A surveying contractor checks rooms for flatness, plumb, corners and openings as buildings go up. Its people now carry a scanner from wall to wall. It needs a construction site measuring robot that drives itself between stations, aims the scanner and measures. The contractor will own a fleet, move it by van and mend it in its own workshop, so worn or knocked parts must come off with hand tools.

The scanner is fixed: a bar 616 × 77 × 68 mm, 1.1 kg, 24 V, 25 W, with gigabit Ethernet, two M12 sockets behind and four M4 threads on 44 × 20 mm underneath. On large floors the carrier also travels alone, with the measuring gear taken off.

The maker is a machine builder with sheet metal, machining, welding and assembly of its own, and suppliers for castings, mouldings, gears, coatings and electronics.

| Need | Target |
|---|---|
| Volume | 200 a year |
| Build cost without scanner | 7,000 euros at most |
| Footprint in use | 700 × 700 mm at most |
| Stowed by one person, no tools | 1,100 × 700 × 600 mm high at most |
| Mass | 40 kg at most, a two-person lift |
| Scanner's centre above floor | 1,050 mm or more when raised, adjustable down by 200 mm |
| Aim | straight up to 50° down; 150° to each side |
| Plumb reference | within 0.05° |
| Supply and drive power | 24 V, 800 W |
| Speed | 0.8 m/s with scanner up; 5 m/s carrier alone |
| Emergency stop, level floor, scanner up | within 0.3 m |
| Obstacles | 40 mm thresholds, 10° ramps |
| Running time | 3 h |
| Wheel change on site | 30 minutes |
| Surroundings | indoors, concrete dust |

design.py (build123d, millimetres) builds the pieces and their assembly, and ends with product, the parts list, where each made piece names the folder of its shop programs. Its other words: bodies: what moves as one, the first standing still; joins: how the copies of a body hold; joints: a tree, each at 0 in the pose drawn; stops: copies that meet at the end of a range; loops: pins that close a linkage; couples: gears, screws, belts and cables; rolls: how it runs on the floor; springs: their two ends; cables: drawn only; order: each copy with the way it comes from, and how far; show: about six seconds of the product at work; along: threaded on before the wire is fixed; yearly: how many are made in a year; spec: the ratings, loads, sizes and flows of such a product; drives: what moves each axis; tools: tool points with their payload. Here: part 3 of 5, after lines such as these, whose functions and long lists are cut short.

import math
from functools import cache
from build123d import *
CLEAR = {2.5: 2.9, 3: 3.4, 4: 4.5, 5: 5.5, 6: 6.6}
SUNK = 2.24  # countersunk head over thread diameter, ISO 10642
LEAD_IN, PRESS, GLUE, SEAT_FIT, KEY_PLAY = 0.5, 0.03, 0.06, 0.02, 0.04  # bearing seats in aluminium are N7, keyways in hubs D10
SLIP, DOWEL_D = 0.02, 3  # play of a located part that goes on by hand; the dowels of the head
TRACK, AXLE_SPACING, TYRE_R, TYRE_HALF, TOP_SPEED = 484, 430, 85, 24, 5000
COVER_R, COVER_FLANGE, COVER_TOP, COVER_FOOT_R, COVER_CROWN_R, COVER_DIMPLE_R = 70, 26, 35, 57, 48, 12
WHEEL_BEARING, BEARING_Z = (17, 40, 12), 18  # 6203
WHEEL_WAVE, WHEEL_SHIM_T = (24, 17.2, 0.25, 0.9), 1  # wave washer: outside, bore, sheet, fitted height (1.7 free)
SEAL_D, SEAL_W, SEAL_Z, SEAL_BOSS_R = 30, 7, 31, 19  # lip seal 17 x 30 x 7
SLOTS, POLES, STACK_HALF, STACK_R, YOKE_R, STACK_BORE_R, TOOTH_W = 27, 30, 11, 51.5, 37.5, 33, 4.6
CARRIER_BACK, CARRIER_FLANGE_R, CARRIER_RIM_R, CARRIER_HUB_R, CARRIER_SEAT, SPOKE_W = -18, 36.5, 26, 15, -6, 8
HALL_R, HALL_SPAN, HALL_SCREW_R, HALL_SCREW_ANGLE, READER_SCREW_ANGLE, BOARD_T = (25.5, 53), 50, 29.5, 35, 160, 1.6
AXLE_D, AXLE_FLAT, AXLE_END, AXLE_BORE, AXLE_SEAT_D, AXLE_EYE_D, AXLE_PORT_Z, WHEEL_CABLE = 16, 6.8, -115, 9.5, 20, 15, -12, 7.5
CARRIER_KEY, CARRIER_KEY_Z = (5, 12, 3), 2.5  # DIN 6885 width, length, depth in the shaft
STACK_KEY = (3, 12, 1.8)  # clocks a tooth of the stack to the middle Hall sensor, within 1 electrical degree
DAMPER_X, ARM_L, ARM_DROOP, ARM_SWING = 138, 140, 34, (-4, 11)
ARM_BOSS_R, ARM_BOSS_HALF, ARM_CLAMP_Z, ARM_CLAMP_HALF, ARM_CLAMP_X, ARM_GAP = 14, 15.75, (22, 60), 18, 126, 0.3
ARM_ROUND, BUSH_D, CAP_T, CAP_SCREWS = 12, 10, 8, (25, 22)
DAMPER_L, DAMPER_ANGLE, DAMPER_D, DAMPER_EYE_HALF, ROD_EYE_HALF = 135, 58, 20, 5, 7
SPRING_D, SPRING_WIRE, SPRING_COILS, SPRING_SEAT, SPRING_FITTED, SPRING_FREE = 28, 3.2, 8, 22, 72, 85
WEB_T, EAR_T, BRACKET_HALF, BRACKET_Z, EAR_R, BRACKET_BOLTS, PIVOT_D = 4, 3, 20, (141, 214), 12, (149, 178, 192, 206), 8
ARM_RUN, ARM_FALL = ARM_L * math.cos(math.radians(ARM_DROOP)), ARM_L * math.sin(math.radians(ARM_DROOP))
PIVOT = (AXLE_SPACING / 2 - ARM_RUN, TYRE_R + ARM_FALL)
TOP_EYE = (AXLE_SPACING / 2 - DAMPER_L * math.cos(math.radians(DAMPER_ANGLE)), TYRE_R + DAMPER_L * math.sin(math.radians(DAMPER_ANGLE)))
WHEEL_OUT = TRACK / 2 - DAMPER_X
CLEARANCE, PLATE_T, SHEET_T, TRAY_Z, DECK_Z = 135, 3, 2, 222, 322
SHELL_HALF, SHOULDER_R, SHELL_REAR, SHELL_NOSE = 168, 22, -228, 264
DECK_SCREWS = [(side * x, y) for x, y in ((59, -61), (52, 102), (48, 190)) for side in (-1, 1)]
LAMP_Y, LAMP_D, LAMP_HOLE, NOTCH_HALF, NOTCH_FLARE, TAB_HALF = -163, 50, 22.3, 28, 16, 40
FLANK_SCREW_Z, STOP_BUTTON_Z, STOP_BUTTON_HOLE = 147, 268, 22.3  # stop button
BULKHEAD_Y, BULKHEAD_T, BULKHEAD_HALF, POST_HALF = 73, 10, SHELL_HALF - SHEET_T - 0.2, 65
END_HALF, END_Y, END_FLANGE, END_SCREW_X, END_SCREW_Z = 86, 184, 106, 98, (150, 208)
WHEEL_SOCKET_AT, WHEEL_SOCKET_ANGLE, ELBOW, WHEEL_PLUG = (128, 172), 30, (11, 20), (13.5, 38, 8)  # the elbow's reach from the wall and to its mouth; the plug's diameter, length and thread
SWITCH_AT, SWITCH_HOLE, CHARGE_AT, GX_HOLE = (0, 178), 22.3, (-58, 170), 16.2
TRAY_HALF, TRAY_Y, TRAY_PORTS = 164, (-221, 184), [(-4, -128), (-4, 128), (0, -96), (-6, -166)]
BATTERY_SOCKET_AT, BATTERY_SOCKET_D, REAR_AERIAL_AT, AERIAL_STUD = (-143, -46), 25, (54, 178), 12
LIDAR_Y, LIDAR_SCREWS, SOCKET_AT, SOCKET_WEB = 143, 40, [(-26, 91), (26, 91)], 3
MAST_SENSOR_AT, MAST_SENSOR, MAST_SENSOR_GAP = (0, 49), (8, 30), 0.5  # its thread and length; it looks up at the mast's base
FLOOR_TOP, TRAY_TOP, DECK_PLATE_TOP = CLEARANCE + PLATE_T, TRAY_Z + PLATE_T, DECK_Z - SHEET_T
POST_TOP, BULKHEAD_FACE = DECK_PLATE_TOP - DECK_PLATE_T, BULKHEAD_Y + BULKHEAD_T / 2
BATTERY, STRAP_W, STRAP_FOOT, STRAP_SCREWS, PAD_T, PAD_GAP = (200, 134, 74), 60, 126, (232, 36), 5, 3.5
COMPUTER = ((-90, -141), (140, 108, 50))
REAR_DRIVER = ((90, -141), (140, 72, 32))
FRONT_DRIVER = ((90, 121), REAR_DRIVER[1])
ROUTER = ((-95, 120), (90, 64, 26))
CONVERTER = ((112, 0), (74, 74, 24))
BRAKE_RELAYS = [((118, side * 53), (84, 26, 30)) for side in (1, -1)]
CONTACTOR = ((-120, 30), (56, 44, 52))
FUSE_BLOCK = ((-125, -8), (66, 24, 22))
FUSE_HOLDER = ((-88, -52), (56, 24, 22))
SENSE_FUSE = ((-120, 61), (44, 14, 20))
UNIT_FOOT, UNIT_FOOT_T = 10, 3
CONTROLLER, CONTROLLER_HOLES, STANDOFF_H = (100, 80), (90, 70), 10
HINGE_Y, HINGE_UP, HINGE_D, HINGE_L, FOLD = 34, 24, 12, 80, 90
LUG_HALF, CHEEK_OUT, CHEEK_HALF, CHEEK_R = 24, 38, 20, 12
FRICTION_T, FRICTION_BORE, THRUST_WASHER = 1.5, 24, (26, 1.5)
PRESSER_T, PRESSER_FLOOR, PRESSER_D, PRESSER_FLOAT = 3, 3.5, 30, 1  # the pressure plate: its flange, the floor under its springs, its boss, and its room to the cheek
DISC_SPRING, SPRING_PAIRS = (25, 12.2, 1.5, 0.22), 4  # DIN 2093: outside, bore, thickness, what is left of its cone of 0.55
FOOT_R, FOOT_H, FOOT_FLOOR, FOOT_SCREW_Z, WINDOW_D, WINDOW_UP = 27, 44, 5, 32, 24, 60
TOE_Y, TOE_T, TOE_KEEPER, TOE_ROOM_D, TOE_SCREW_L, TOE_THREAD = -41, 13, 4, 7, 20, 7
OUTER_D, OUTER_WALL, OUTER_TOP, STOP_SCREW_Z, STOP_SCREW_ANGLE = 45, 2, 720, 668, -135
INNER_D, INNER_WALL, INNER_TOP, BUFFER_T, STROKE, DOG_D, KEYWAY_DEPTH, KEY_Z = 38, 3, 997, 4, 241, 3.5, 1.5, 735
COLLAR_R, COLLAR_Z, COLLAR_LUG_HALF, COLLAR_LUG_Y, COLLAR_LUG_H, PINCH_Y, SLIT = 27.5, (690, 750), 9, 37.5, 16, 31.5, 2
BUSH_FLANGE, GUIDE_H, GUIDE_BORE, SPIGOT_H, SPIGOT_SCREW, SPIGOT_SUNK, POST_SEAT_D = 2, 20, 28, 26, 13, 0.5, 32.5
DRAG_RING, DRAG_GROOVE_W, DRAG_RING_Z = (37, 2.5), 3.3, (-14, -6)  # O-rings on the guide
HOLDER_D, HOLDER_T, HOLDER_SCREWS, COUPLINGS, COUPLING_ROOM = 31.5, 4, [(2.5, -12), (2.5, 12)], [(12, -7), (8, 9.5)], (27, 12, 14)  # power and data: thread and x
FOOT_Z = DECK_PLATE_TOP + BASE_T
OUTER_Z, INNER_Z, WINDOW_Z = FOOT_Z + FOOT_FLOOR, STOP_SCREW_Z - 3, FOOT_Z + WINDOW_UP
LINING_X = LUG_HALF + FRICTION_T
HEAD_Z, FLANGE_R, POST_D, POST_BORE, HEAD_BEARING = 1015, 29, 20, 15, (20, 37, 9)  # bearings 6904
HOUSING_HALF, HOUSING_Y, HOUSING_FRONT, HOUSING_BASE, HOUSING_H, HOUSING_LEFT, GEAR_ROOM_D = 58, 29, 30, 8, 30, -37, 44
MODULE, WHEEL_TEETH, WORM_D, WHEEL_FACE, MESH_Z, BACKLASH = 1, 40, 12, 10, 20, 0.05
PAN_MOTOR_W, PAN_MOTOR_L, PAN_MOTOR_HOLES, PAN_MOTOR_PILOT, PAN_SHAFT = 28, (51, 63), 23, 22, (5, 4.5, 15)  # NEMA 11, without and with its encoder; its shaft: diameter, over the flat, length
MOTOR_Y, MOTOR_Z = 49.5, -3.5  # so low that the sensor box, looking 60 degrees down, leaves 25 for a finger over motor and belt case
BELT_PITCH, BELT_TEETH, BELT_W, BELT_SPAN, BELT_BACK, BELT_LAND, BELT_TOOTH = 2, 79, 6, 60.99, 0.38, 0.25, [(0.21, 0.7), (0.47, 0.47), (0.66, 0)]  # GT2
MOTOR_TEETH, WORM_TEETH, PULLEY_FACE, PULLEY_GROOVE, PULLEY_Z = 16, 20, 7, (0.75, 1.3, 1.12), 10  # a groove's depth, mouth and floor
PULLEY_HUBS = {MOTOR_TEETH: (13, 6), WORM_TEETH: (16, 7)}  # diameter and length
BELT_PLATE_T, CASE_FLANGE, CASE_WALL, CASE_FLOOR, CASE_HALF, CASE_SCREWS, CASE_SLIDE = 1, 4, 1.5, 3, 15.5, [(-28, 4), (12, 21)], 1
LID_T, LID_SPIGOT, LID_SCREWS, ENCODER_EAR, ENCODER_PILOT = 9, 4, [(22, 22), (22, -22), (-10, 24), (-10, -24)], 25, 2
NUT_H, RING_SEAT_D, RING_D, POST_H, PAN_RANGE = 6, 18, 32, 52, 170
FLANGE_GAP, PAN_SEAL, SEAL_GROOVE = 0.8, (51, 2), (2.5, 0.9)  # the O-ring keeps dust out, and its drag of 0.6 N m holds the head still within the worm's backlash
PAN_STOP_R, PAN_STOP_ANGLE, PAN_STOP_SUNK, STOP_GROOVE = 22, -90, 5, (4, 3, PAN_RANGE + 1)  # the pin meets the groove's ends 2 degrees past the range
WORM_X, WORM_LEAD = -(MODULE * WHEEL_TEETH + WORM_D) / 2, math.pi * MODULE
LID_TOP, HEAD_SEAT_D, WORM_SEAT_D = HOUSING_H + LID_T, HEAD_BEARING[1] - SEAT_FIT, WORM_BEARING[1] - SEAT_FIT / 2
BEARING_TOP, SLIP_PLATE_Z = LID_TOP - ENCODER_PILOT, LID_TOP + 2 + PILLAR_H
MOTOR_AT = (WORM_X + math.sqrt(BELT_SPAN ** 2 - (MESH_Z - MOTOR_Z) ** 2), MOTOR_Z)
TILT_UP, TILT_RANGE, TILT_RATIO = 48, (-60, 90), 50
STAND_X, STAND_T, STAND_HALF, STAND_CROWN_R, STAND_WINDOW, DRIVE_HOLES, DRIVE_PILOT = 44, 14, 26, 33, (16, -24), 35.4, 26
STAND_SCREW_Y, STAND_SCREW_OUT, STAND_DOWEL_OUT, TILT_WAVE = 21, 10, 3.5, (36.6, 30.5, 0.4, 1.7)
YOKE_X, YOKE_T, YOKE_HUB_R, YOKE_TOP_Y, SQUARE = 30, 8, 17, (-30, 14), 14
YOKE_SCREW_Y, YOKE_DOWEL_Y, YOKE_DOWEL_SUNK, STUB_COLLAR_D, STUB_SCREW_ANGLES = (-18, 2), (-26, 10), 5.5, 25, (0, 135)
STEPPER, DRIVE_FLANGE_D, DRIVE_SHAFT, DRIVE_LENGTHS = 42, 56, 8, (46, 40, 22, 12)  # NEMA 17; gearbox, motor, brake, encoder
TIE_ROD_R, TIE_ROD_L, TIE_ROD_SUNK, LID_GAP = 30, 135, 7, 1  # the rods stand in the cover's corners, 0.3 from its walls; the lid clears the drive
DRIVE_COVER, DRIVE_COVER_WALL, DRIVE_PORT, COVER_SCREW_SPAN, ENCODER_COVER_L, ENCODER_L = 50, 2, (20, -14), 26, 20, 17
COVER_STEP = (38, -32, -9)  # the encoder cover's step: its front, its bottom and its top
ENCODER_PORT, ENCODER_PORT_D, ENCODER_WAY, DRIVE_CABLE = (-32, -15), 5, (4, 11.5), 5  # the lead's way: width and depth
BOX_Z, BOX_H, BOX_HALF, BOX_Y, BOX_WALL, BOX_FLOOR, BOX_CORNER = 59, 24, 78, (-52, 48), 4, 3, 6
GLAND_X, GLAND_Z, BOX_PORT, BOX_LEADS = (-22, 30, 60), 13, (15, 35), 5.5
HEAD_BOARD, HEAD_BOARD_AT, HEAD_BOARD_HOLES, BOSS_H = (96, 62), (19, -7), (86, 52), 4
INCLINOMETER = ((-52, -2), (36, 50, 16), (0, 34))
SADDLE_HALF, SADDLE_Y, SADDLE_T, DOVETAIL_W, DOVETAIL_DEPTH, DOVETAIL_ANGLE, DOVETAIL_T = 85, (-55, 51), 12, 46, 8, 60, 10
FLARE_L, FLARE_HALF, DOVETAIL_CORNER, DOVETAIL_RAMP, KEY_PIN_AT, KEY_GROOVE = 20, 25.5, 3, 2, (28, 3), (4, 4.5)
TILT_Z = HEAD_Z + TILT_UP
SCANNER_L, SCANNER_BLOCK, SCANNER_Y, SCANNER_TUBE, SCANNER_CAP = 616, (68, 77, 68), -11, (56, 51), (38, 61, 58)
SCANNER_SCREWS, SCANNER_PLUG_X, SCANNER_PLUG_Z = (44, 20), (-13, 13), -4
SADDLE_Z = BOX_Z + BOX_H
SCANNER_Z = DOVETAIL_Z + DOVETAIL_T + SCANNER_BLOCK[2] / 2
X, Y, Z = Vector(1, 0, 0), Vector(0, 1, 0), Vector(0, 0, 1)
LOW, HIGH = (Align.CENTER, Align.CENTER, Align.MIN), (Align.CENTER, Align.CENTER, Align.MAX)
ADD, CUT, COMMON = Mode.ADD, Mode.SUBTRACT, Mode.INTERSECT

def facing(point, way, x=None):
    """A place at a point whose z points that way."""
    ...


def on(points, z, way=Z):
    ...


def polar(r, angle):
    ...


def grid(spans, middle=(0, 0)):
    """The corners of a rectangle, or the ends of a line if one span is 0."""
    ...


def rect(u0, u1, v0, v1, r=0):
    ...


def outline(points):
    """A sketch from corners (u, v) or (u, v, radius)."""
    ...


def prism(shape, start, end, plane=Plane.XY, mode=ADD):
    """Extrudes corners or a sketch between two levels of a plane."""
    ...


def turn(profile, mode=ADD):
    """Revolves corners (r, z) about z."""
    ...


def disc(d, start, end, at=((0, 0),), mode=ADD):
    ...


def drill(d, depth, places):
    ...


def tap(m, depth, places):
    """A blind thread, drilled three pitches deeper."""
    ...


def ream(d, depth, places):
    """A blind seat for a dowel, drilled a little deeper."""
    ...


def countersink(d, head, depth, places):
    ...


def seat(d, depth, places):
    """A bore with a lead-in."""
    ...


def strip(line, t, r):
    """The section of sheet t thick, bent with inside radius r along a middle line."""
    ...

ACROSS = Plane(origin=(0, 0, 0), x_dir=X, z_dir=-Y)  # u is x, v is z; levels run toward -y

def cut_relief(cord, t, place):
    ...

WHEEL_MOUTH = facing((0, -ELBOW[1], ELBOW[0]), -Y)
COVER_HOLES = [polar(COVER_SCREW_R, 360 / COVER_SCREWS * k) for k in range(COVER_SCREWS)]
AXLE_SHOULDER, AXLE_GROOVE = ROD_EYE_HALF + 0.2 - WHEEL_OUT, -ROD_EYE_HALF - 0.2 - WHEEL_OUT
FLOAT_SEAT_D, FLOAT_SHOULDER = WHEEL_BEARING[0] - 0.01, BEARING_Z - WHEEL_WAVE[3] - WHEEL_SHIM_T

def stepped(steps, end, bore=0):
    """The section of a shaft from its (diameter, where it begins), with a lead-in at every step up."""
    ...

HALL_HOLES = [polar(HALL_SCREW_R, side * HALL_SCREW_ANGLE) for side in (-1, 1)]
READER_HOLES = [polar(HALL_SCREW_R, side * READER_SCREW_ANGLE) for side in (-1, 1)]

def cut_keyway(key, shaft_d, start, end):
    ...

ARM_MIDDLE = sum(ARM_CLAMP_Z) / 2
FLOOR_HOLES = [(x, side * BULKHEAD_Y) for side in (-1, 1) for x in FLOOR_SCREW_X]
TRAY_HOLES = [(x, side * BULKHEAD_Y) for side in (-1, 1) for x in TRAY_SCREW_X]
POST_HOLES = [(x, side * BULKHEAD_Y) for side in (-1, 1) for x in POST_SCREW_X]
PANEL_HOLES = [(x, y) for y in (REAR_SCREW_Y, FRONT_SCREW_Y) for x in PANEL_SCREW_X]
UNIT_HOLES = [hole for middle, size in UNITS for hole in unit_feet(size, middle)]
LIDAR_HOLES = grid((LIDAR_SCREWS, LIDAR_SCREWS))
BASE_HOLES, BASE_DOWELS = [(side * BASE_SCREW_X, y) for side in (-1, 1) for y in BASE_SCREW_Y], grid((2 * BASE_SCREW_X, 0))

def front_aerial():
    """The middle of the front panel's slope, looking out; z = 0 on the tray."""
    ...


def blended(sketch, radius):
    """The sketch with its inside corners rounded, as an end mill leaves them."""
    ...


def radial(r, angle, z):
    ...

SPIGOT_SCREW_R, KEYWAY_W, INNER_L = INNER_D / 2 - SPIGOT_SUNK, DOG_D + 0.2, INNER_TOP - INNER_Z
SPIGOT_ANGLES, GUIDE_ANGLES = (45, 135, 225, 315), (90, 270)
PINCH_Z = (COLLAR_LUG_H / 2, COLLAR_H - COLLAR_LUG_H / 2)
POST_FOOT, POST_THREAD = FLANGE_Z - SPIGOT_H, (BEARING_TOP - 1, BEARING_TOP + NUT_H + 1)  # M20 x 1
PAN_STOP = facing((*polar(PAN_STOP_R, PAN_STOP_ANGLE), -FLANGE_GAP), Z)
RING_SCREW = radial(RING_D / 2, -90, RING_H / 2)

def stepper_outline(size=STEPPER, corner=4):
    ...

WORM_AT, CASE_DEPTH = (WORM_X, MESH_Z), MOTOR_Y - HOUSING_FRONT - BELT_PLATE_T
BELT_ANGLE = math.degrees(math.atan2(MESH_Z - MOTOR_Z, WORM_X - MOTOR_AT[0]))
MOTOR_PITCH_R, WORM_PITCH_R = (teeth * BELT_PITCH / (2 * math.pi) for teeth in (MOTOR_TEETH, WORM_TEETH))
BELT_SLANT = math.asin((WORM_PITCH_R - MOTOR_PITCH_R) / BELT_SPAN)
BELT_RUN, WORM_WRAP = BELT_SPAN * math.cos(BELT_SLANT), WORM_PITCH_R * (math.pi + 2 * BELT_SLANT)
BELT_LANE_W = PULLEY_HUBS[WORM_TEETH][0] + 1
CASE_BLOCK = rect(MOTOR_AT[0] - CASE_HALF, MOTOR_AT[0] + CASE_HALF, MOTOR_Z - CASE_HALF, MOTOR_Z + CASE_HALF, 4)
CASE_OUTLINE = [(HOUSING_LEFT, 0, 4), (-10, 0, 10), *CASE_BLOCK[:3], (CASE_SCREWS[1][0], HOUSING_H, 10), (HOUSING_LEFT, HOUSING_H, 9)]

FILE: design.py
def along_belt(s, out=0):
    """The point that lies s along the pitch line, from where the belt leaves the motor's pulley, and so far outside it."""
    over = min(max(s - BELT_RUN, 0), WORM_WRAP) / WORM_PITCH_R + max(s - 2 * BELT_RUN - WORM_WRAP, 0) / MOTOR_PITCH_R
    angle = math.degrees(BELT_SLANT - over) + 90
    centre, r, straight = (0, MOTOR_PITCH_R, s) if s < BELT_RUN else (BELT_SPAN, WORM_PITCH_R, max(s - BELT_RUN - WORM_WRAP, 0)) if s < 2 * BELT_RUN + WORM_WRAP else (0, MOTOR_PITCH_R, 0)
    return Vector(centre, 0) + Vector(*polar(r + out, angle)) + Vector(*polar(straight, angle - 90))


def groove_angle(s, centre):
    """Where the belt's last tooth before s lies on a pulley."""
    tooth = along_belt((s // BELT_PITCH - 0.5) * BELT_PITCH) - Vector(centre, 0)
    return math.degrees(math.atan2(tooth.Y, tooth.X)) + BELT_ANGLE


@cache
def make_pan_belt():
    """x runs from the motor's pulley to the worm's."""
    flank = [(-u, depth) for u, depth in BELT_TOOTH[::-1]] + BELT_TOOTH
    with BuildSketch() as loop:
        with BuildLine():
            ends = [along_belt(s, BELT_BACK) for s in (0, BELT_RUN, BELT_RUN + WORM_WRAP, 2 * BELT_RUN + WORM_WRAP)]
            Line(*ends[:2])
            ThreePointArc(ends[1], (BELT_SPAN + WORM_PITCH_R + BELT_BACK, 0), ends[2])
            Line(*ends[2:])
            ThreePointArc(ends[3], (-MOTOR_PITCH_R - BELT_BACK, 0), ends[0])
        make_face()
        Polygon(*[along_belt((k + 0.5) * BELT_PITCH + u, -BELT_LAND - depth) for k in range(BELT_TEETH) for u, depth in flank][::-1], align=None, mode=CUT)
    with BuildPart() as part:
        prism(loop.sketch, -BELT_W / 2, BELT_W / 2)
    return part.part


def pulley_screws(teeth, radii):
    """One on the shaft's flat, one on its round."""
    return [radial(r, angle, -1 - PULLEY_HUBS[teeth][1] / 2) for r, angle in zip(radii, (0, 90))]


def make_pulley(teeth, phase):
    """Its teeth stand on z = 0, its hub lies below."""
    (hub, length), (depth, mouth, floor), r = PULLEY_HUBS[teeth], PULLEY_GROOVE, teeth * BELT_PITCH / (2 * math.pi) - BELT_LAND - 0.01
    groove = outline([(0.3, mouth / 2), (-depth, floor / 2, 0.5), (-depth, -floor / 2, 0.5), (0.3, -mouth / 2)])
    with BuildSketch() as toothed:
        Circle(r)
        with PolarLocations(r, teeth, start_angle=phase):
            add(groove, mode=CUT)
    with BuildPart() as part:
        disc(hub, -1 - length, 0)
        prism(toothed.sketch, 0, PULLEY_FACE)
        disc(hub, PULLEY_FACE, PULLEY_FACE + 1)
        disc(PAN_SHAFT[0], -1 - length, PULLEY_FACE + 1, mode=CUT)
        drill(3, hub / 2, pulley_screws(teeth, (hub / 2, hub / 2)))
    return part.part


def make_motor_pulley():
    return make_pulley(MOTOR_TEETH, groove_angle(BELT_TEETH * BELT_PITCH, 0))


def make_worm_pulley():
    return make_pulley(WORM_TEETH, groove_angle(BELT_RUN + WORM_WRAP, BELT_SPAN))


def belt_lane(width, whole=True):
    """The worm's end is drawn out, so that the case can go on with its belt slack and slide back."""
    with BuildSketch() as sketch:
        with Locations((WORM_X + CASE_SLIDE, MESH_Z)):
            SlotCenterToCenter(4 * CASE_SLIDE, width)
        if whole:
            SlotArc(Edge.make_line(MOTOR_AT, (WORM_X + 3 * CASE_SLIDE, MESH_Z)), width)
            SlotArc(Edge.make_line(MOTOR_AT, (WORM_X - CASE_SLIDE, MESH_Z)), width)
    return sketch.sketch


@cache
def make_belt_case():
    """It carries the pan motor, and slides on its slots to tighten the belt."""
    with BuildSketch() as body:
        add(belt_lane(BELT_LANE_W + 2 * CASE_WALL))
        add(outline(CASE_BLOCK))
    with BuildSketch() as slots:
        with Locations(*CASE_SCREWS):
            SlotCenterToCenter(2 * CASE_SLIDE, CLEAR[3])
    screws = grid((PAN_MOTOR_HOLES, PAN_MOTOR_HOLES), MOTOR_AT)
    with BuildPart() as part:
        prism(blended(body.sketch, 5.5), 0, CASE_DEPTH)
        prism(CASE_OUTLINE, CASE_DEPTH - CASE_FLANGE, CASE_DEPTH)
        prism(belt_lane(BELT_LANE_W), CASE_FLOOR, CASE_DEPTH, mode=CUT)
        prism(belt_lane(BELT_LANE_W, False), CASE_WALL, CASE_DEPTH, mode=CUT)
        prism(slots.sketch, 0, CASE_DEPTH, mode=CUT)
        disc(PAN_MOTOR_PILOT + 0.05, 0, CASE_DEPTH, [MOTOR_AT], CUT)
        disc(CLEAR[2.5], 0, CASE_DEPTH, screws, CUT)
        disc(5, CASE_FLOOR, CASE_DEPTH, screws, CUT)
    return part.part


@cache
def make_belt_plate():
    """It shuts the belt case behind, and keeps the worm's grease from the belt."""
    with BuildPart() as part:
        prism(CASE_OUTLINE, 0, BELT_PLATE_T)
        disc(PAN_SHAFT[0] + 1, 0, BELT_PLATE_T, [WORM_AT], CUT)
        disc(CLEAR[3], 0, BELT_PLATE_T, CASE_SCREWS, CUT)
    return part.part


# ======== Tilt

DRIVE_SCREWS, TIE_RODS = grid((DRIVE_HOLES, DRIVE_HOLES)), [polar(TIE_ROD_R, 45 + 90 * k) for k in range(4)]
STAND_FOOT, STAND_DOWEL_SUNK = HOUSING_BASE - TILT_UP, 5
TILT_SEAT_D, TILT_SEAT_DEPTH = HEAD_BEARING[1] + SLIP, HEAD_BEARING[2] + TILT_WAVE[3]  # the outer rings slide against wave washers; the gearbox's shaft locates the yoke
STAND_SCREWS, STAND_PINS = ([facing((side * STAND_SCREW_Y, STAND_FOOT, out), -Y) for side in (-1, 1)] for out in (STAND_SCREW_OUT, STAND_DOWEL_OUT))
YOKE_SCREWS, YOKE_PINS = ([facing((y, BOX_Z, YOKE_T / 2), Y) for y in row] for row in (YOKE_SCREW_Y, YOKE_DOWEL_Y))


@cache
def make_bearing_stand():
    """y up from the tilt axis; z outward from its inner face."""
    wide, top = STAND_WINDOW
    with BuildSketch() as side:
        Circle(STAND_CROWN_R)
        Rectangle(2 * STAND_HALF - 4, STAND_CROWN_R, align=(Align.CENTER, Align.MIN), mode=COMMON)
        add(outline([(-STAND_HALF, STAND_FOOT), (-wide, STAND_FOOT), (-wide, top, 4.5), (wide, top, 4.5), (wide, STAND_FOOT), (STAND_HALF, STAND_FOOT), (STAND_HALF, STAND_HALF, 3), (-STAND_HALF, STAND_HALF, 3)]))
    with BuildPart() as part:
        prism(blended(side.sketch, 4.5), 0, STAND_T)
        inner = on([(0, 0)], 0, -Z)
        seat(TILT_SEAT_D, TILT_SEAT_DEPTH, inner)
        drill(DRIVE_PILOT + 0.05, STAND_T, inner)
        drill(CLEAR[3], STAND_T, on(DRIVE_SCREWS, 0, -Z))
        drill(6, 3.5, on(DRIVE_SCREWS, 0, -Z))
        tap(3, TIE_ROD_SUNK + 1, on(TIE_RODS, STAND_T))
        tap(4, 10, STAND_SCREWS)
        ream(DOWEL_D - SEAT_FIT, STAND_DOWEL_SUNK, STAND_PINS)
    return part.part


@cache
def make_yoke_cheek():
    """x is the robot's y, y is up from the tilt axis."""
    (rear, front), r = YOKE_TOP_Y, YOKE_HUB_R
    with BuildPart() as part:
        prism([(-r, 0), (r, 0), (r, 30, 20), (front, BOX_Z), (rear, BOX_Z), (rear, BOX_Z - 13, 6), (-r, 33, 8)], 0, YOKE_T)
        disc(2 * r, 0, YOKE_T)
        prism(rect(-SQUARE / 2, SQUARE / 2, -SQUARE / 2, SQUARE / 2), 0, YOKE_T, mode=CUT)
        tap(4, 10, YOKE_SCREWS)
        ream(DOWEL_D - SEAT_FIT, YOKE_DOWEL_SUNK, YOKE_PINS)
    return part.part


STUB_SEAT, STUB_FLAT = STAND_X - YOKE_X, (SQUARE + PRESS) / 2
STUB_END, STUB_SCREW_Z = STUB_SEAT + HEAD_BEARING[2], (YOKE_T + STUB_SEAT) / 2
STUB_PROFILE = stepped([(19, 0), (STUB_COLLAR_D, YOKE_T), (HEAD_BEARING[0], STUB_SEAT)], STUB_END, DRIVE_SHAFT)
STUB_SCREWS = [radial(STUB_COLLAR_D / 2, angle, STUB_SCREW_Z) for angle in STUB_SCREW_ANGLES]
DRIVE_KEY = (3, 14, 1.8)
DRIVE_KEY_TOP = DRIVE_SHAFT / 2 - DRIVE_KEY[2] + DRIVE_KEY[0]


@cache
def make_stub_shaft():
    """One set screw presses on the key, the other on the shaft, so that neither the drive nor the encoder has play in it."""
    flat = [(STUB_FLAT - LEAD_IN, 0), (POST_D, 0), (POST_D, YOKE_T), (STUB_FLAT, YOKE_T), (STUB_FLAT, LEAD_IN)]
    with BuildPart() as part:
        turn(STUB_PROFILE)
        for k in range(4):
            prism(flat, -POST_D, POST_D, ACROSS.rotated((0, 0, 90 * k)), CUT)
        cut_keyway(DRIVE_KEY, DRIVE_SHAFT, 0, STUB_END)
        drill(4, STUB_COLLAR_D / 2, STUB_SCREWS)
    return part.part


def drive_flange():
    """The square flange, pilot and tapped holes that the gearbox and the encoder share; it lies on z = 0, the body above."""
    prism(rect(-STEPPER / 2 - 0.5, STEPPER / 2 + 0.5, -STEPPER / 2 - 0.5, STEPPER / 2 + 0.5, 2), 0, 6)
    disc(DRIVE_FLANGE_D, 0, 6, mode=COMMON)
    disc(DRIVE_PILOT, -2, 0)
    disc(3, 0, 6, DRIVE_SCREWS, CUT)


def keyed_shaft(end):
    disc(DRIVE_SHAFT - 0.02, -21, end)
    prism(rect(0, DRIVE_KEY_TOP, -DRIVE_KEY[0] / 2, DRIVE_KEY[0] / 2), -20, DRIVE_KEY[1] - 20)


GEARBOX_END, MOTOR_END, BRAKE_END, DRIVE_END = (sum(DRIVE_LENGTHS[:k + 1]) for k in range(4))
REAR_HOLES, DRIVE_COVER_L = grid((COVER_SCREW_SPAN, 0)), DRIVE_END + LID_GAP
DRIVE_GROMMET = facing((DRIVE_PORT[1], DRIVE_COVER / 2, DRIVE_PORT[0]), Y, Z)


@cache
def make_tilt_gearbox():
    with BuildPart() as part:
        drive_flange()
        disc(35, 0, GEARBOX_END)
        prism(stepper_outline(), GEARBOX_END - 8, GEARBOX_END)
        disc(DRIVE_SHAFT + 0.1, -2, GEARBOX_END, mode=CUT)
        disc(29, 12, GEARBOX_END - 6, mode=CUT)
    return part.part


@cache
def make_tilt_output():
    with BuildPart() as part:
        keyed_shaft(13)
        disc(28, 12.05, 17)
        disc(10, 17, GEARBOX_END - 6.05, [polar(9.2, 120 * k) for k in range(3)])  # the planets
    return part.part


@cache
def make_tilt_motor():
    with BuildPart() as part:
        prism(stepper_outline(), GEARBOX_END, MOTOR_END)
        disc(5.2, GEARBOX_END, MOTOR_END, mode=CUT)
        disc(26.4, GEARBOX_END + 7, MOTOR_END - 7, mode=CUT)
    return part.part

@cache
def make_tilt_rotor():
    with BuildPart() as part:
        disc(5, 18, BRAKE_END + 3)
        disc(7.8, 18, GEARBOX_END - 7)  # the sun
        disc(26, GEARBOX_END + 7.5, MOTOR_END - 7.5)
        disc(28, MOTOR_END + 3, MOTOR_END + 6)  # the brake's disc
    return part.part


@cache
def make_tilt_brake():
    with BuildPart() as part:
        disc(40, MOTOR_END, BRAKE_END)
        disc(5.2, MOTOR_END, BRAKE_END, mode=CUT)
        disc(29, MOTOR_END + 2.8, MOTOR_END + 6.2, mode=CUT)
    return part.part


@cache
def make_tilt_motor_encoder():
    with BuildPart() as part:
        disc(38, BRAKE_END, DRIVE_END)
        disc(5.2, BRAKE_END, BRAKE_END + 4, mode=CUT)
    return part.part


@cache
def make_tilt_encoder():
    """It has no bearings of its own: the stub shaft carries its code disc."""
    with BuildPart() as part:
        drive_flange()
        disc(34, 0, ENCODER_L)
        disc(DRIVE_SHAFT + 1, -2, 4, mode=CUT)
        disc(21, 3.5, 8.5, mode=CUT)
        drill(3, 7, on(REAR_HOLES, ENCODER_L))
    return part.part


@cache
def make_tilt_encoder_shaft():
    with BuildPart() as part:
        keyed_shaft(8)
        disc(20, 4, 8)  # the code disc
    return part.part


@cache
def make_drive_cover():
    """Four tie rods in its corners centre it and clamp it between the stand and the lid; it doesn't touch the drive."""
    half = DRIVE_COVER / 2
    with BuildPart() as part:
        prism(rect(-half, half, -half, half, DRIVE_COVER_WALL + 0.5), 0, DRIVE_COVER_L)
        prism(rect(DRIVE_COVER_WALL - half, half - DRIVE_COVER_WALL, DRIVE_COVER_WALL - half, half - DRIVE_COVER_WALL, 0.5), 0, DRIVE_COVER_L, mode=CUT)
        cut_relief(DRIVE_CABLE, DRIVE_COVER_WALL, DRIVE_GROMMET)
    return part.part


@cache
def make_drive_lid():
    half = DRIVE_COVER / 2
    with BuildPart() as part:
        prism(rect(-half, half, -half, half, DRIVE_COVER_WALL + 0.5), 0, SHEET_T)
        disc(3.2, 0, SHEET_T, TIE_RODS, CUT)
    return part.part


@cache
def make_encoder_cover():
    """Its x runs backward. The encoder's lead turns in the step and leaves it inward, past the stand's edge."""
    room, (front, bottom, top), (width, depth) = STEPPER / 2 + 2, COVER_STEP, ENCODER_WAY
    with BuildPart() as part:
        prism([(-front, bottom, 2), (-room, bottom, 2), (-room + 6, -STAND_HALF, 4.5), (STAND_HALF, -STAND_HALF, 3), (STAND_HALF, STAND_HALF, 3), (-STAND_HALF, STAND_HALF, 3), (-STAND_HALF, top, 4.5), (-front, top, 2)], 0, ENCODER_COVER_L)
        prism(rect(-room, room, -room, room, 4.5), 0, ENCODER_L, mode=CUT)
        prism(rect(ENCODER_PORT[0], 0, ENCODER_PORT[1] - width / 2, ENCODER_PORT[1] + width / 2), 0, depth, mode=CUT)
        disc(ENCODER_PORT_D, 0, depth, [ENCODER_PORT], CUT)
        disc(CLEAR[3], 0, ENCODER_COVER_L, REAR_HOLES, CUT)
    return part.part


BOX_MIDDLE = sum(BOX_Y) / 2
BOX_HOLES = grid((2 * (BOX_HALF - BOX_CORNER), BOX_Y[1] - BOX_Y[0] - 2 * BOX_CORNER), (0, BOX_MIDDLE))
YOKE_HOLES, YOKE_DOWELS = ([(side * (YOKE_X + YOKE_T / 2), y) for side in (-1, 1) for y in row] for row in (YOKE_SCREW_Y, YOKE_DOWEL_Y))
HEAD_BOARD_SCREWS = grid(HEAD_BOARD_HOLES, HEAD_BOARD_AT)
INCLINOMETER_HOLES = grid(INCLINOMETER[2], INCLINOMETER[0])


@cache
def make_sensor_box():
    with BuildSketch() as room:
        with Locations((0, BOX_MIDDLE)):
            Rectangle(2 * (BOX_HALF - BOX_WALL), BOX_Y[1] - BOX_Y[0] - 2 * BOX_WALL)
        with Locations(*BOX_HOLES):
            Circle(BOX_CORNER - 1, mode=CUT)
        fillet(room.vertices(), 3.5)
    with BuildPart() as part:
        prism(rect(-BOX_HALF, BOX_HALF, *BOX_Y, 4), 0, BOX_H)
        prism(max(room.faces(), key=lambda face: face.area), BOX_FLOOR, BOX_H, mode=CUT)
        disc(7, 0, BOX_FLOOR + BOSS_H, HEAD_BOARD_SCREWS)
        disc(3, 0, BOX_FLOOR + BOSS_H, HEAD_BOARD_SCREWS, CUT)
        countersink(CLEAR[4], SUNK * 4, BOX_FLOOR, on(YOKE_HOLES, BOX_FLOOR))
        disc(DOWEL_D + SLIP, 0, BOX_FLOOR, YOKE_DOWELS, CUT)
        disc(CLEAR[4], 0, BOX_FLOOR, INCLINOMETER_HOLES, CUT)
        cut_relief(BOX_LEADS, BOX_FLOOR, Pos(*BOX_PORT, BOX_FLOOR))
        tap(4, 10, on(BOX_HOLES, BOX_H))
        drill(10, BOX_WALL, [facing((x, BOX_Y[0], GLAND_Z), -Y) for x in GLAND_X])
    return part.part


DOVETAIL_LEAN, DOVETAIL_PLAY, DOVETAIL_LAND = 1 / math.tan(math.radians(DOVETAIL_ANGLE)), 0.15, 1


def dovetail(high, play=0, land=0):
    """Its section in y and z, standing on the groove's floor; a land takes the edge off its foot."""
    half = [(DOVETAIL_W / 2 - play - DOVETAIL_LEAN * max(z, land), z) for z in sorted({0, land, high})]
    return [(SCANNER_Y + y, z) for y, z in half] + [(SCANNER_Y - y, z) for y, z in half[::-1]]


DOVETAIL_HALF, RELEASE_L, RELEASE_PLAIN = SCANNER_BLOCK[0] / 2, 25, 8
RELEASE_TIP = SCANNER_Y - DOVETAIL_W / 2 + 6  # the thumb screw bears on the floor of a notch, which is also the safety catch
RELEASE_SEAT = RELEASE_TIP - RELEASE_L + 1  # flush with the outside of the box's rear wall
RELEASE_HOLE = facing((0, RELEASE_SEAT, SADDLE_T - DOVETAIL_DEPTH / 2), -Y)
STOP_PIN = (-DOVETAIL_HALF - 2, SCANNER_Y)
KEY_PIN = (KEY_PIN_AT[0], SCANNER_Y + KEY_PIN_AT[1])  # off the middle: a scanner that is offered back to front butts on it
SADDLE_POCKET = rect(-BOX_HALF + 14, BOX_HALF - 14, SCANNER_Y + DOVETAIL_W / 2 + 4, BOX_Y[1] - BOX_WALL, 6.5)


@cache
def make_saddle():
    """It is also the lid of the sensor box, and is bedded on its whole rim in flange sealant."""
    floor, throat = SADDLE_T - DOVETAIL_DEPTH, DOVETAIL_W / 2 - DOVETAIL_LEAN * DOVETAIL_DEPTH
    flare = [(SADDLE_HALF - FLARE_L, -throat), (SADDLE_HALF, -FLARE_HALF), (SADDLE_HALF, FLARE_HALF), (SADDLE_HALF - FLARE_L, throat)]
    with BuildPart() as part:
        prism([(-SADDLE_HALF, SADDLE_Y[0], 5), (SADDLE_HALF, SADDLE_Y[0], 5), (SADDLE_HALF, SADDLE_Y[1], 5), (-SADDLE_HALF, SADDLE_Y[1], 5)], 0, SADDLE_T)
        prism([(y, z + floor) for y, z in dovetail(DOVETAIL_DEPTH)], -SADDLE_HALF, SADDLE_HALF, Plane.YZ, CUT)
        prism([(x, SCANNER_Y + y) for x, y in flare], floor, SADDLE_T, mode=CUT)  # its mouth catches a plate that is offered 3 aside
        prism(SADDLE_POCKET, 0, SADDLE_T - 3, mode=CUT)
        drill(CLEAR[4], SADDLE_T, on(BOX_HOLES, SADDLE_T))
        drill(8, 4.5, on(BOX_HOLES, SADDLE_T))
        disc(4 - SEAT_FIT, 0, floor, [STOP_PIN], CUT)
        disc(DOWEL_D - SEAT_FIT, 0, floor, [KEY_PIN], CUT)
        prism(rect(-11, 11, SADDLE_Y[0] - 10, RELEASE_SEAT, 6.5), 0, SADDLE_T, mode=CUT)
        drill(4, RELEASE_L, [RELEASE_HOLE])
        drill(CLEAR[4], RELEASE_PLAIN, [RELEASE_HOLE])
    return part.part


DOVETAIL_HOLES = grid(SCANNER_SCREWS, (0, SCANNER_Y))


@cache
def make_dovetail_plate():
    half, toe = DOVETAIL_HALF, DOVETAIL_W / 2 - DOVETAIL_PLAY - DOVETAIL_LEAN * DOVETAIL_LAND
    with BuildPart() as part:
        prism(dovetail(DOVETAIL_T, DOVETAIL_PLAY, DOVETAIL_LAND), -half, half, Plane.YZ)
        for end, side in grid((2, 2)):  # both ends lead in, sideways and upward
            prism([(end * half, SCANNER_Y + side * toe), (end * (half - DOVETAIL_CORNER), SCANNER_Y + side * toe), (end * half, SCANNER_Y + side * (toe - DOVETAIL_CORNER))], 0, DOVETAIL_T, mode=CUT)
        for end in (-1, 1):
            prism([(end * half, 0), (end * (half - DOVETAIL_RAMP), 0), (end * half, DOVETAIL_RAMP)], -DOVETAIL_W, DOVETAIL_W, ACROSS, CUT)
        prism(rect(-half, half, KEY_PIN[1] - KEY_GROOVE[0] / 2, KEY_PIN[1] + KEY_GROOVE[0] / 2), 0, KEY_GROOVE[1], mode=CUT)
        prism(rect(-5, 5, RELEASE_TIP - 12, RELEASE_TIP, 3.2), 0, DOVETAIL_T, mode=CUT)
        countersink(CLEAR[4], SUNK * 4, DOVETAIL_T, on(DOVETAIL_HOLES, 0, -Z))
    return part.part


# ======== Scanner: the origin lies in the middle of the bar

def bar_section(size, r, y=0):
    return rect(y - size[0] / 2, y + size[0] / 2, -size[1] / 2, size[1] / 2, r)


SCANNER_BACK = SCANNER_Y - SCANNER_BLOCK[1] / 2
SCANNER_SOCKETS = [facing((x, SCANNER_BACK, SCANNER_PLUG_Z), -Y) for x in SCANNER_PLUG_X]
WINDOW_X = SCANNER_L / 2 - SCANNER_CAP[0] - 22


@cache
def make_scanner_block():
    half, (_, deep, high) = SCANNER_BLOCK[0] / 2, SCANNER_BLOCK
    with BuildPart() as part:
        prism([(SCANNER_BACK, -high / 2, 5), (SCANNER_BACK + deep + 2, -high / 2, 12), (SCANNER_BACK + deep + 2, high / 2, 22), (SCANNER_BACK, high / 2, 7)], -half, half, Plane.YZ)
        fillet(part.faces().filter_by(Axis.X).edges(), 2)
        for place, d in zip(SCANNER_SOCKETS, (12, 15)):  # M12: power with its thread outside, Ethernet with its thread inside
            with Locations(place):
                Cylinder(d / 2, 9, align=LOW)
        drill(12, 8, [SCANNER_SOCKETS[1] * Pos(0, 0, 9)])
        for k in range(-4, 5):  # cooling ribs, up the back and over the top
            prism(strip([(SCANNER_BACK, 12), (SCANNER_BACK, high / 2), (SCANNER_BACK + deep / 2, high / 2)], 3, 5.5), 6 * k - 1.25, 6 * k + 1.25, Plane.YZ, CUT)
        drill(6, 2, [facing((side * half, SCANNER_BACK + 10, z), X * side) for side in (-1, 1) for z in (-11, 11)])
        drill(4, 9, on(DOVETAIL_HOLES, -high / 2, -Z))
    return part.part


@cache
def make_scanner_tube():
    with BuildPart() as part:
        prism(bar_section(SCANNER_TUBE, 11), SCANNER_BLOCK[0] / 2, SCANNER_L / 2 - SCANNER_CAP[0], Plane.YZ)
        prism(rect(WINDOW_X - 18, WINDOW_X + 18, -13, 13, 6), -SCANNER_TUBE[0] / 2, 2 - SCANNER_TUBE[0] / 2, ACROSS, CUT)
    return part.part


@cache
def make_scanner_window():
    with BuildPart() as part:
        prism(rect(WINDOW_X - 18, WINDOW_X + 18, -13, 13, 6), -SCANNER_TUBE[0] / 2, 2 - SCANNER_TUBE[0] / 2, ACROSS)
    return part.part


@cache
def make_scanner_cap():
    with BuildPart() as part:
        prism(bar_section(SCANNER_CAP[1:], 16), SCANNER_L / 2 - SCANNER_CAP[0], SCANNER_L / 2, Plane.YZ)
        fillet(part.faces().sort_by(Axis.X)[-1].edges(), 8)
        chamfer(part.faces().sort_by(Axis.X)[0].edges(), 2)
    return part.part


# ======== Where every copy stands

def up(z):
    return Pos(0, 0, z)


CORNERS = {"front right": (1, 1), "front left": (-1, 1), "rear right": (1, -1), "rear left": (-1, -1)}
FLIP, AROUND = Rot(180, 0, 0), Rot(0, 0, 180)
ARMS = [facing((sx * DAMPER_X, sy * PIVOT[0], PIVOT[1]), X * sx, (0, sy * ARM_RUN, -ARM_FALL)) for sx, sy in CORNERS.values()]
WHEELS = [arm * Pos(ARM_L, 0, WHEEL_OUT) for arm in ARMS]
DAMPERS = [facing((sx * DAMPER_X, sy * AXLE_SPACING / 2, TYRE_R), (0, sy * (TOP_EYE[0] - AXLE_SPACING / 2), TOP_EYE[1] - TYRE_R), X * sx) for sx, sy in CORNERS.values()]
EYES = [facing((sx * DAMPER_X, sy * TOP_EYE[0], TOP_EYE[1]), X * sx) for sx, sy in CORNERS.values()]
BRACKETS = [Pos(sx * DAMPER_X, sy * BULKHEAD_FACE, BRACKET_Z[0]) * Rot(0, 0, 90 - 90 * sy) for sx, sy in CORNERS.values()]
PINS = [place for pair in zip(ARMS, EYES) for place in pair]
ENDS = [Pos(0, BULKHEAD_FACE, FLOOR_TOP), AROUND * Pos(0, BULKHEAD_FACE, FLOOR_TOP)]
STOP_BUTTON = facing((SHELL_HALF, 0, STOP_BUTTON_Z), X)
SWITCH, CHARGER = facing((SWITCH_AT[0], -END_Y, SWITCH_AT[1]), -Y), facing((CHARGE_AT[0], SHEET_T - END_Y, CHARGE_AT[1]), -Y)
LAMP, SOCKETS = Pos(0, LAMP_Y, DECK_PLATE_TOP), on(SOCKET_AT, DECK_PLATE_TOP - SOCKET_WEB)
AERIALS = [Pos(0, 0, TRAY_TOP) * front_aerial(), facing((REAR_AERIAL_AT[0], -END_Y, REAR_AERIAL_AT[1]), -Y)]
BATTERY_SOCKET, HINGE = facing((*BATTERY_SOCKET_AT, TRAY_TOP), -Z), facing((0, HINGE_Y, FOOT_Z + HINGE_UP), -X)
PAIR_H, SPRING_FLOOR = 2 * DISC_SPRING[2] + DISC_SPRING[3], LINING_X + PRESSER_FLOOR
SPRING_TOP = SPRING_FLOOR + SPRING_PAIRS * PAIR_H
DISC_SPRINGS = [up(SPRING_FLOOR + (k + 1) * PAIR_H - (1 - j) * DISC_SPRING[2]) * FLIP if k % 2 else up(SPRING_FLOOR + k * PAIR_H + j * DISC_SPRING[2]) for k in range(SPRING_PAIRS) for j in range(2)]
WHEEL_SOCKETS = [facing((sx * END_HALF, sy * WHEEL_SOCKET_AT[0], WHEEL_SOCKET_AT[1]), X * sx, Y * sx) * Rot(0, 0, sx * sy * WHEEL_SOCKET_ANGLE) for sx, sy in CORNERS.values()]
HEAD, TILT = Pos(0, 0, HEAD_Z), Pos(0, 0, TILT_Z)
WORM, BELT_CASE = HEAD * facing((WORM_X, 0, MESH_Z), Y), HEAD * facing((0, MOTOR_Y, 0), -Y)
PAN_MOTOR, SLIP_PLATE, HOLDER = BELT_CASE * Pos(*MOTOR_AT), HEAD * up(SLIP_PLATE_Z), HEAD * up(POST_FOOT - HOLDER_T)
PULLEYS = {MOTOR_TEETH: PAN_MOTOR * up(PULLEY_Z), WORM_TEETH: BELT_CASE * Pos(*WORM_AT, PULLEY_Z)}
POWER_COUPLING, DATA_COUPLING = (HOLDER * facing((x, 0, 0), -Z, Y) for _, x in COUPLINGS)
STANDS = [TILT * facing(X * (side * STAND_X), X * side, Y * side) for side in (1, -1)]
STUBS, CHEEKS = [stand * Pos(0, 0, -STUB_SEAT) for stand in STANDS], [TILT * facing(X * x, X) for x in (YOKE_X, -YOKE_X - YOKE_T)]
DRIVE, SENSOR = (stand * Pos(0, 0, STAND_T) for stand in STANDS)
BOX, SADDLE, SCANNER = (TILT * Pos(0, 0, z) for z in (BOX_Z, SADDLE_Z, SCANNER_Z))
BAR_ENDS = [SCANNER, SCANNER * Rot(0, 180, 0)]


def each(frames, *places):
    return [frame * place for frame in frames for place in places]


def on_tray(unit):
    return [Pos(*unit[0], TRAY_TOP)]


AT = {
    "Floor": [up(CLEARANCE)],
    "Bulkhead": [facing((0, side * BULKHEAD_Y, FLOOR_TOP), -Y) for side in (1, -1)],
    "Floor screw": on(FLOOR_HOLES, CLEARANCE, -Z),
    "Battery": [up(FLOOR_TOP)],
    "Battery pad": [up(FLOOR_TOP + BATTERY[2] + PAD_GAP - PAD_T)],
    "Battery strap": [up(FLOOR_TOP)],
    "Strap nut": on(grid(STRAP_SCREWS), FLOOR_TOP + SHEET_T),
    "Strap screw": on(grid(STRAP_SCREWS), CLEARANCE, -Z),
    "Front wall": ENDS[:1],
    "Rear wall": ENDS[1:],
    "Wall screw": each(ENDS, *[facing((side * END_SCREW_X, SHEET_T, z - FLOOR_TOP), Y) for side in (-1, 1) for z in END_SCREW_Z]),
    "Wheel socket": WHEEL_SOCKETS,
    "Wheel socket nut": each(WHEEL_SOCKETS, up(-SHEET_T) * FLIP),
    "Wheel plug": each(WHEEL_SOCKETS, WHEEL_MOUTH * up(-WHEEL_PLUG[2])),
    "Main switch": [SWITCH],
    "Main switch nut": [SWITCH * up(-SHEET_T) * FLIP],
    "Charging socket": [CHARGER],
    "Charging socket nut": [CHARGER * up(SHEET_T)],
    "Charging cap": [CHARGER],
    "Aerial": AERIALS,
    "Aerial nut": each(AERIALS, up(-SHEET_T) * FLIP),
    "Electronics tray": [up(TRAY_Z)],
    "Tray screw": on(TRAY_HOLES, TRAY_TOP),
    "Tray bushing": on(TRAY_PORTS, TRAY_TOP),
    "Battery socket": [BATTERY_SOCKET],
    "Battery socket nut": [BATTERY_SOCKET * up(PLATE_T)],
    "Battery plug": [BATTERY_SOCKET],
    "Unit nut": on(UNIT_HOLES, TRAY_Z, -Z),
    "Computer": on_tray(COMPUTER),
    "Wheel driver": on_tray(FRONT_DRIVER) + on_tray(REAR_DRIVER),
    "Router": on_tray(ROUTER),
    "Converter": on_tray(CONVERTER),
    "Contactor": on_tray(CONTACTOR),
    "Brake relay": on_tray(BRAKE_RELAYS[0]) + on_tray(BRAKE_RELAYS[1]),
    "Fuse block": on_tray(FUSE_BLOCK),
    "Fuse holder": on_tray(FUSE_HOLDER),
    "Sense fuse": on_tray(SENSE_FUSE),
    "Unit screw": on(UNIT_HOLES, TRAY_TOP + UNIT_FOOT_T),
    "Standoff": on(grid(CONTROLLER_HOLES), TRAY_Z),
    "Controller board": [up(TRAY_Z + STANDOFF_H)],
    "Controller screw": on(grid(CONTROLLER_HOLES), TRAY_Z + STANDOFF_H + BOARD_T),
    "Rear panel": [up(TRAY_TOP)],
    "Front panel": [up(TRAY_TOP)],
    "Panel nut": on(PANEL_HOLES, TRAY_TOP + SHEET_T),
    "Panel screw": on(PANEL_HOLES, TRAY_Z, -Z),
    "Lamp base": [LAMP],
    "Lamp dome": [LAMP],
    "Lamp nut": [LAMP * up(-SHEET_T) * FLIP],
    "Deck plate": [up(POST_TOP)],
    "Deck plate screw": on(POST_HOLES, DECK_PLATE_TOP),
    "Lidar": [Pos(0, LIDAR_Y, DECK_PLATE_TOP)],
    "Lidar screw": on([(x, y + LIDAR_Y) for x, y in LIDAR_HOLES], POST_TOP, -Z),
    "Mast sensor": on([MAST_SENSOR_AT], DECK_PLATE_TOP - MAST_SENSOR_GAP, -Z),
    "Mast sensor nut": on([MAST_SENSOR_AT], POST_TOP, -Z),
    "Deck socket": SOCKETS[:1],
    "Deck socket nut": [SOCKETS[0] * up(SOCKET_WEB)],
    "Deck plug": [SOCKETS[0] * up(1)],
    "Data socket": SOCKETS[1:],
    "Data socket nut": [SOCKETS[1] * up(SOCKET_WEB)],
    "Data plug": [SOCKETS[1] * up(3.5), SCANNER * SCANNER_SOCKETS[1] * up(1)],
    "Shell": [up(CLEARANCE)],
    "Shell screw": on(DECK_SCREWS, DECK_Z) + [facing((x, y, FLANK_SCREW_Z), (x, 0, 0), Y) for x, y in grid((2 * SHELL_HALF, 2 * BULKHEAD_Y))],
    "Stop button body": [STOP_BUTTON],
    "Stop button head": [STOP_BUTTON],
    "Stop button nut": [STOP_BUTTON * up(-SHEET_T) * FLIP],
    "Stop button contacts": [STOP_BUTTON],
    # Suspension
    "Bracket web": each(BRACKETS, facing((0, WEB_T, 0), -Y)),
    "Bracket ear": each(BRACKETS, facing(X * -BRACKET_HALF, X), facing(X * (BRACKET_HALF - EAR_T), X)),
    "Bracket bolt": [facing((sx * DAMPER_X, sy * (BULKHEAD_FACE + WEB_T), z), Y * sy) for sx, sy in CORNERS.values() for z in BRACKET_BOLTS],
    "Pivot screw": each(PINS, up(-BRACKET_HALF)),
    "Pivot washer": each(PINS, FLIP * up(BRACKET_HALF)),
    "Pivot nut": each(PINS, FLIP * up(BRACKET_HALF + 1.6)),
    "Eye spacer": each(EYES, up(DAMPER_EYE_HALF + 0.05), FLIP * up(DAMPER_EYE_HALF + 0.05)),
    "Swing arm": ARMS,
    "Pivot bush": each(ARMS, up(ARM_BOSS_HALF), FLIP * up(ARM_BOSS_HALF)),
    "Axle cap": each(ARMS, facing((ARM_L + AXLE_FLAT, 0, ARM_MIDDLE), X)),
    "Cap screw": each(ARMS, *[facing((ARM_L + AXLE_FLAT + CAP_T, y, z), X) for y, z in grid(CAP_SCREWS, (0, ARM_MIDDLE))]),
    "Damper body": DAMPERS,
    "Damper rod": DAMPERS,
    "Damper spring": each(DAMPERS, up(SPRING_SEAT)),
    "Preload nut": each(DAMPERS, up(SPRING_SEAT + SPRING_FITTED)),
    # Wheels
    "Axle": WHEELS,
    "Axle circlip": each(WHEELS, FLIP * up(-AXLE_GROOVE + 0.05)),
    "Axle grommet": each(WHEELS, up(AXLE_END) * FLIP),
    "Port bush": each(WHEELS, facing((AXLE_SEAT_D / 2 + 1, 0, AXLE_PORT_Z), X)),
    "Carrier key": each(WHEELS, Pos(AXLE_SEAT_D / 2 - CARRIER_KEY[2], 0, CARRIER_KEY_Z)),
    "Stator carrier": WHEELS,
    "Carrier circlip": each(WHEELS, up(STACK_HALF + 0.05)),
    "Stack key": each(WHEELS, Pos(STACK_BORE_R - STACK_KEY[2], 0, 0)),
    "Stator stack": WHEELS,
    "Stator winding": WHEELS,
    "Hall board": each(WHEELS, up(CARRIER_BACK) * FLIP),
    "Encoder reader": each(WHEELS, up(CARRIER_BACK) * FLIP),
    "Sensor screw": each(WHEELS, *on(HALL_HOLES + READER_HOLES, CARRIER_BACK - BOARD_T, -Z)),
    "Wheel shim": each(WHEELS, up(FLOAT_SHOULDER)),
    "Wheel wave washer": each(WHEELS, up(FLOAT_SHOULDER + WHEEL_SHIM_T)),
    "Wheel bearing inner ring": each(WHEELS, up(BEARING_Z), FLIP * up(BEARING_Z)),
    "Wheel bearing outer ring": each(WHEELS, up(BEARING_Z), FLIP * up(BEARING_Z)),
    "Rim": WHEELS,
    "Tyre": WHEELS,
    "Magnet ring": WHEELS,
    "Outer cover": WHEELS,
    "Inner cover": each(WHEELS, FLIP),
    "Encoder ring": each(WHEELS, FLIP),
    "Axle seal": each(WHEELS, up(-SEAL_Z - SEAL_W)),
    "Cover screw": each(WHEELS, *on(COVER_HOLES, COVER_FLANGE), *on(COVER_HOLES, -COVER_FLANGE, -Z)),
    # Mast
    "Mast base": [up(DECK_PLATE_TOP)],
    "Base dowel": on(BASE_DOWELS, DECK_PLATE_TOP - 7),
    "Base screw": on(BASE_HOLES, FOOT_Z),
    "Hinge pin": [HINGE * up(SPRING_TOP + THRUST_WASHER[1] - HINGE_L)],
    "Disc spring": each([HINGE], *DISC_SPRINGS),
    "Thrust washer": [HINGE * up(SPRING_TOP)],
    "Pressure plate": [HINGE * up(LINING_X)],
    "Friction washer": each([HINGE, HINGE * FLIP], up(LUG_HALF)),
    "Hinge washer": [HINGE * FLIP * up(CHEEK_OUT)],
    "Hinge nut": [HINGE * FLIP * up(CHEEK_OUT + 2)],
    "Toe screw": on([(0, TOE_Y)], FOOT_Z + TOE_T),
    "Mast foot": [up(FOOT_Z)],
    "Foot bush": [up(WINDOW_Z)],
    "Foot screw": [radial(FOOT_R, angle, FOOT_Z + FOOT_SCREW_Z) for angle in (0, 180)],
    "Outer tube": [up(OUTER_Z)],
    "Stop washer": [radial(OUTER_D / 2, STOP_SCREW_ANGLE, STOP_SCREW_Z)],
    "Stop screw": [radial(OUTER_D / 2 + 0.8, STOP_SCREW_ANGLE, STOP_SCREW_Z)],
    "Mast collar": [up(COLLAR_Z[0])],
    "Mast bush": [up(OUTER_TOP)],
    "Key screw": [radial(INNER_D / 2 - KEYWAY_DEPTH + 10.2, 0, KEY_Z)],
    "Pinch screw": [facing((COLLAR_LUG_HALF, PINCH_Y, COLLAR_Z[0] + PINCH_Z[0]), X)],
    "Clamp lever": [facing((COLLAR_LUG_HALF, PINCH_Y, COLLAR_Z[0] + PINCH_Z[1]), X, -Z)],
    "Inner tube": [up(INNER_Z)],
    "Mast guide": [up(INNER_Z)],
    "Guide screw": [radial(SPIGOT_SCREW_R, angle, INNER_Z + SPIGOT_SCREW) for angle in GUIDE_ANGLES],
    "Drag ring": [up(INNER_Z + z) for z in DRAG_RING_Z],
    "Mast buffer": [up(INNER_TOP)],
    "Power coupling": [POWER_COUPLING],
    "Power coupling plug": [POWER_COUPLING * up(3)],
    "Data coupling": [DATA_COUPLING],
    "Data coupling plug": [DATA_COUPLING * up(3)],
    "Coupling holder": [HOLDER],
    "Holder screw": each([HOLDER], *on(HOLDER_SCREWS, 0, -Z)),
    "Spigot screw": [radial(SPIGOT_SCREW_R, angle, INNER_TOP - SPIGOT_SCREW) for angle in SPIGOT_ANGLES],
    # Pan
    "Pan post": [HEAD],

    "Pan stop pin": [HEAD * PAN_STOP * up(-PAN_STOP_SUNK)],
    "Pan seal": [HEAD * up((SEAL_GROOVE[1] - FLANGE_GAP) / 2)],
    "Tolerance ring": [HEAD * up(MESH_Z)],
    "Worm wheel": [HEAD * up(MESH_Z)],
    "Post nut": [HEAD * up(BEARING_TOP)],
    "Pan bearing inner ring": [HEAD, HEAD * up(BEARING_TOP - HEAD_BEARING[2])],
    "Pan bearing outer ring": [HEAD, HEAD * up(BEARING_TOP - HEAD_BEARING[2])],
    "Pan housing": [HEAD],
    "Pan lid": [HEAD * up(HOUSING_H)],
    "Lid screw": on(LID_SCREWS, HEAD_Z + LID_TOP),
    "Pan encoder": [HEAD * up(LID_TOP)],
    "Pan encoder ring": [HEAD * up(POST_THREAD[1])],
    "Encoder ring screw": [HEAD * up(POST_THREAD[1]) * RING_SCREW * up((RING_SEAT_D - SLIP - RING_D) / 2 + 6)],
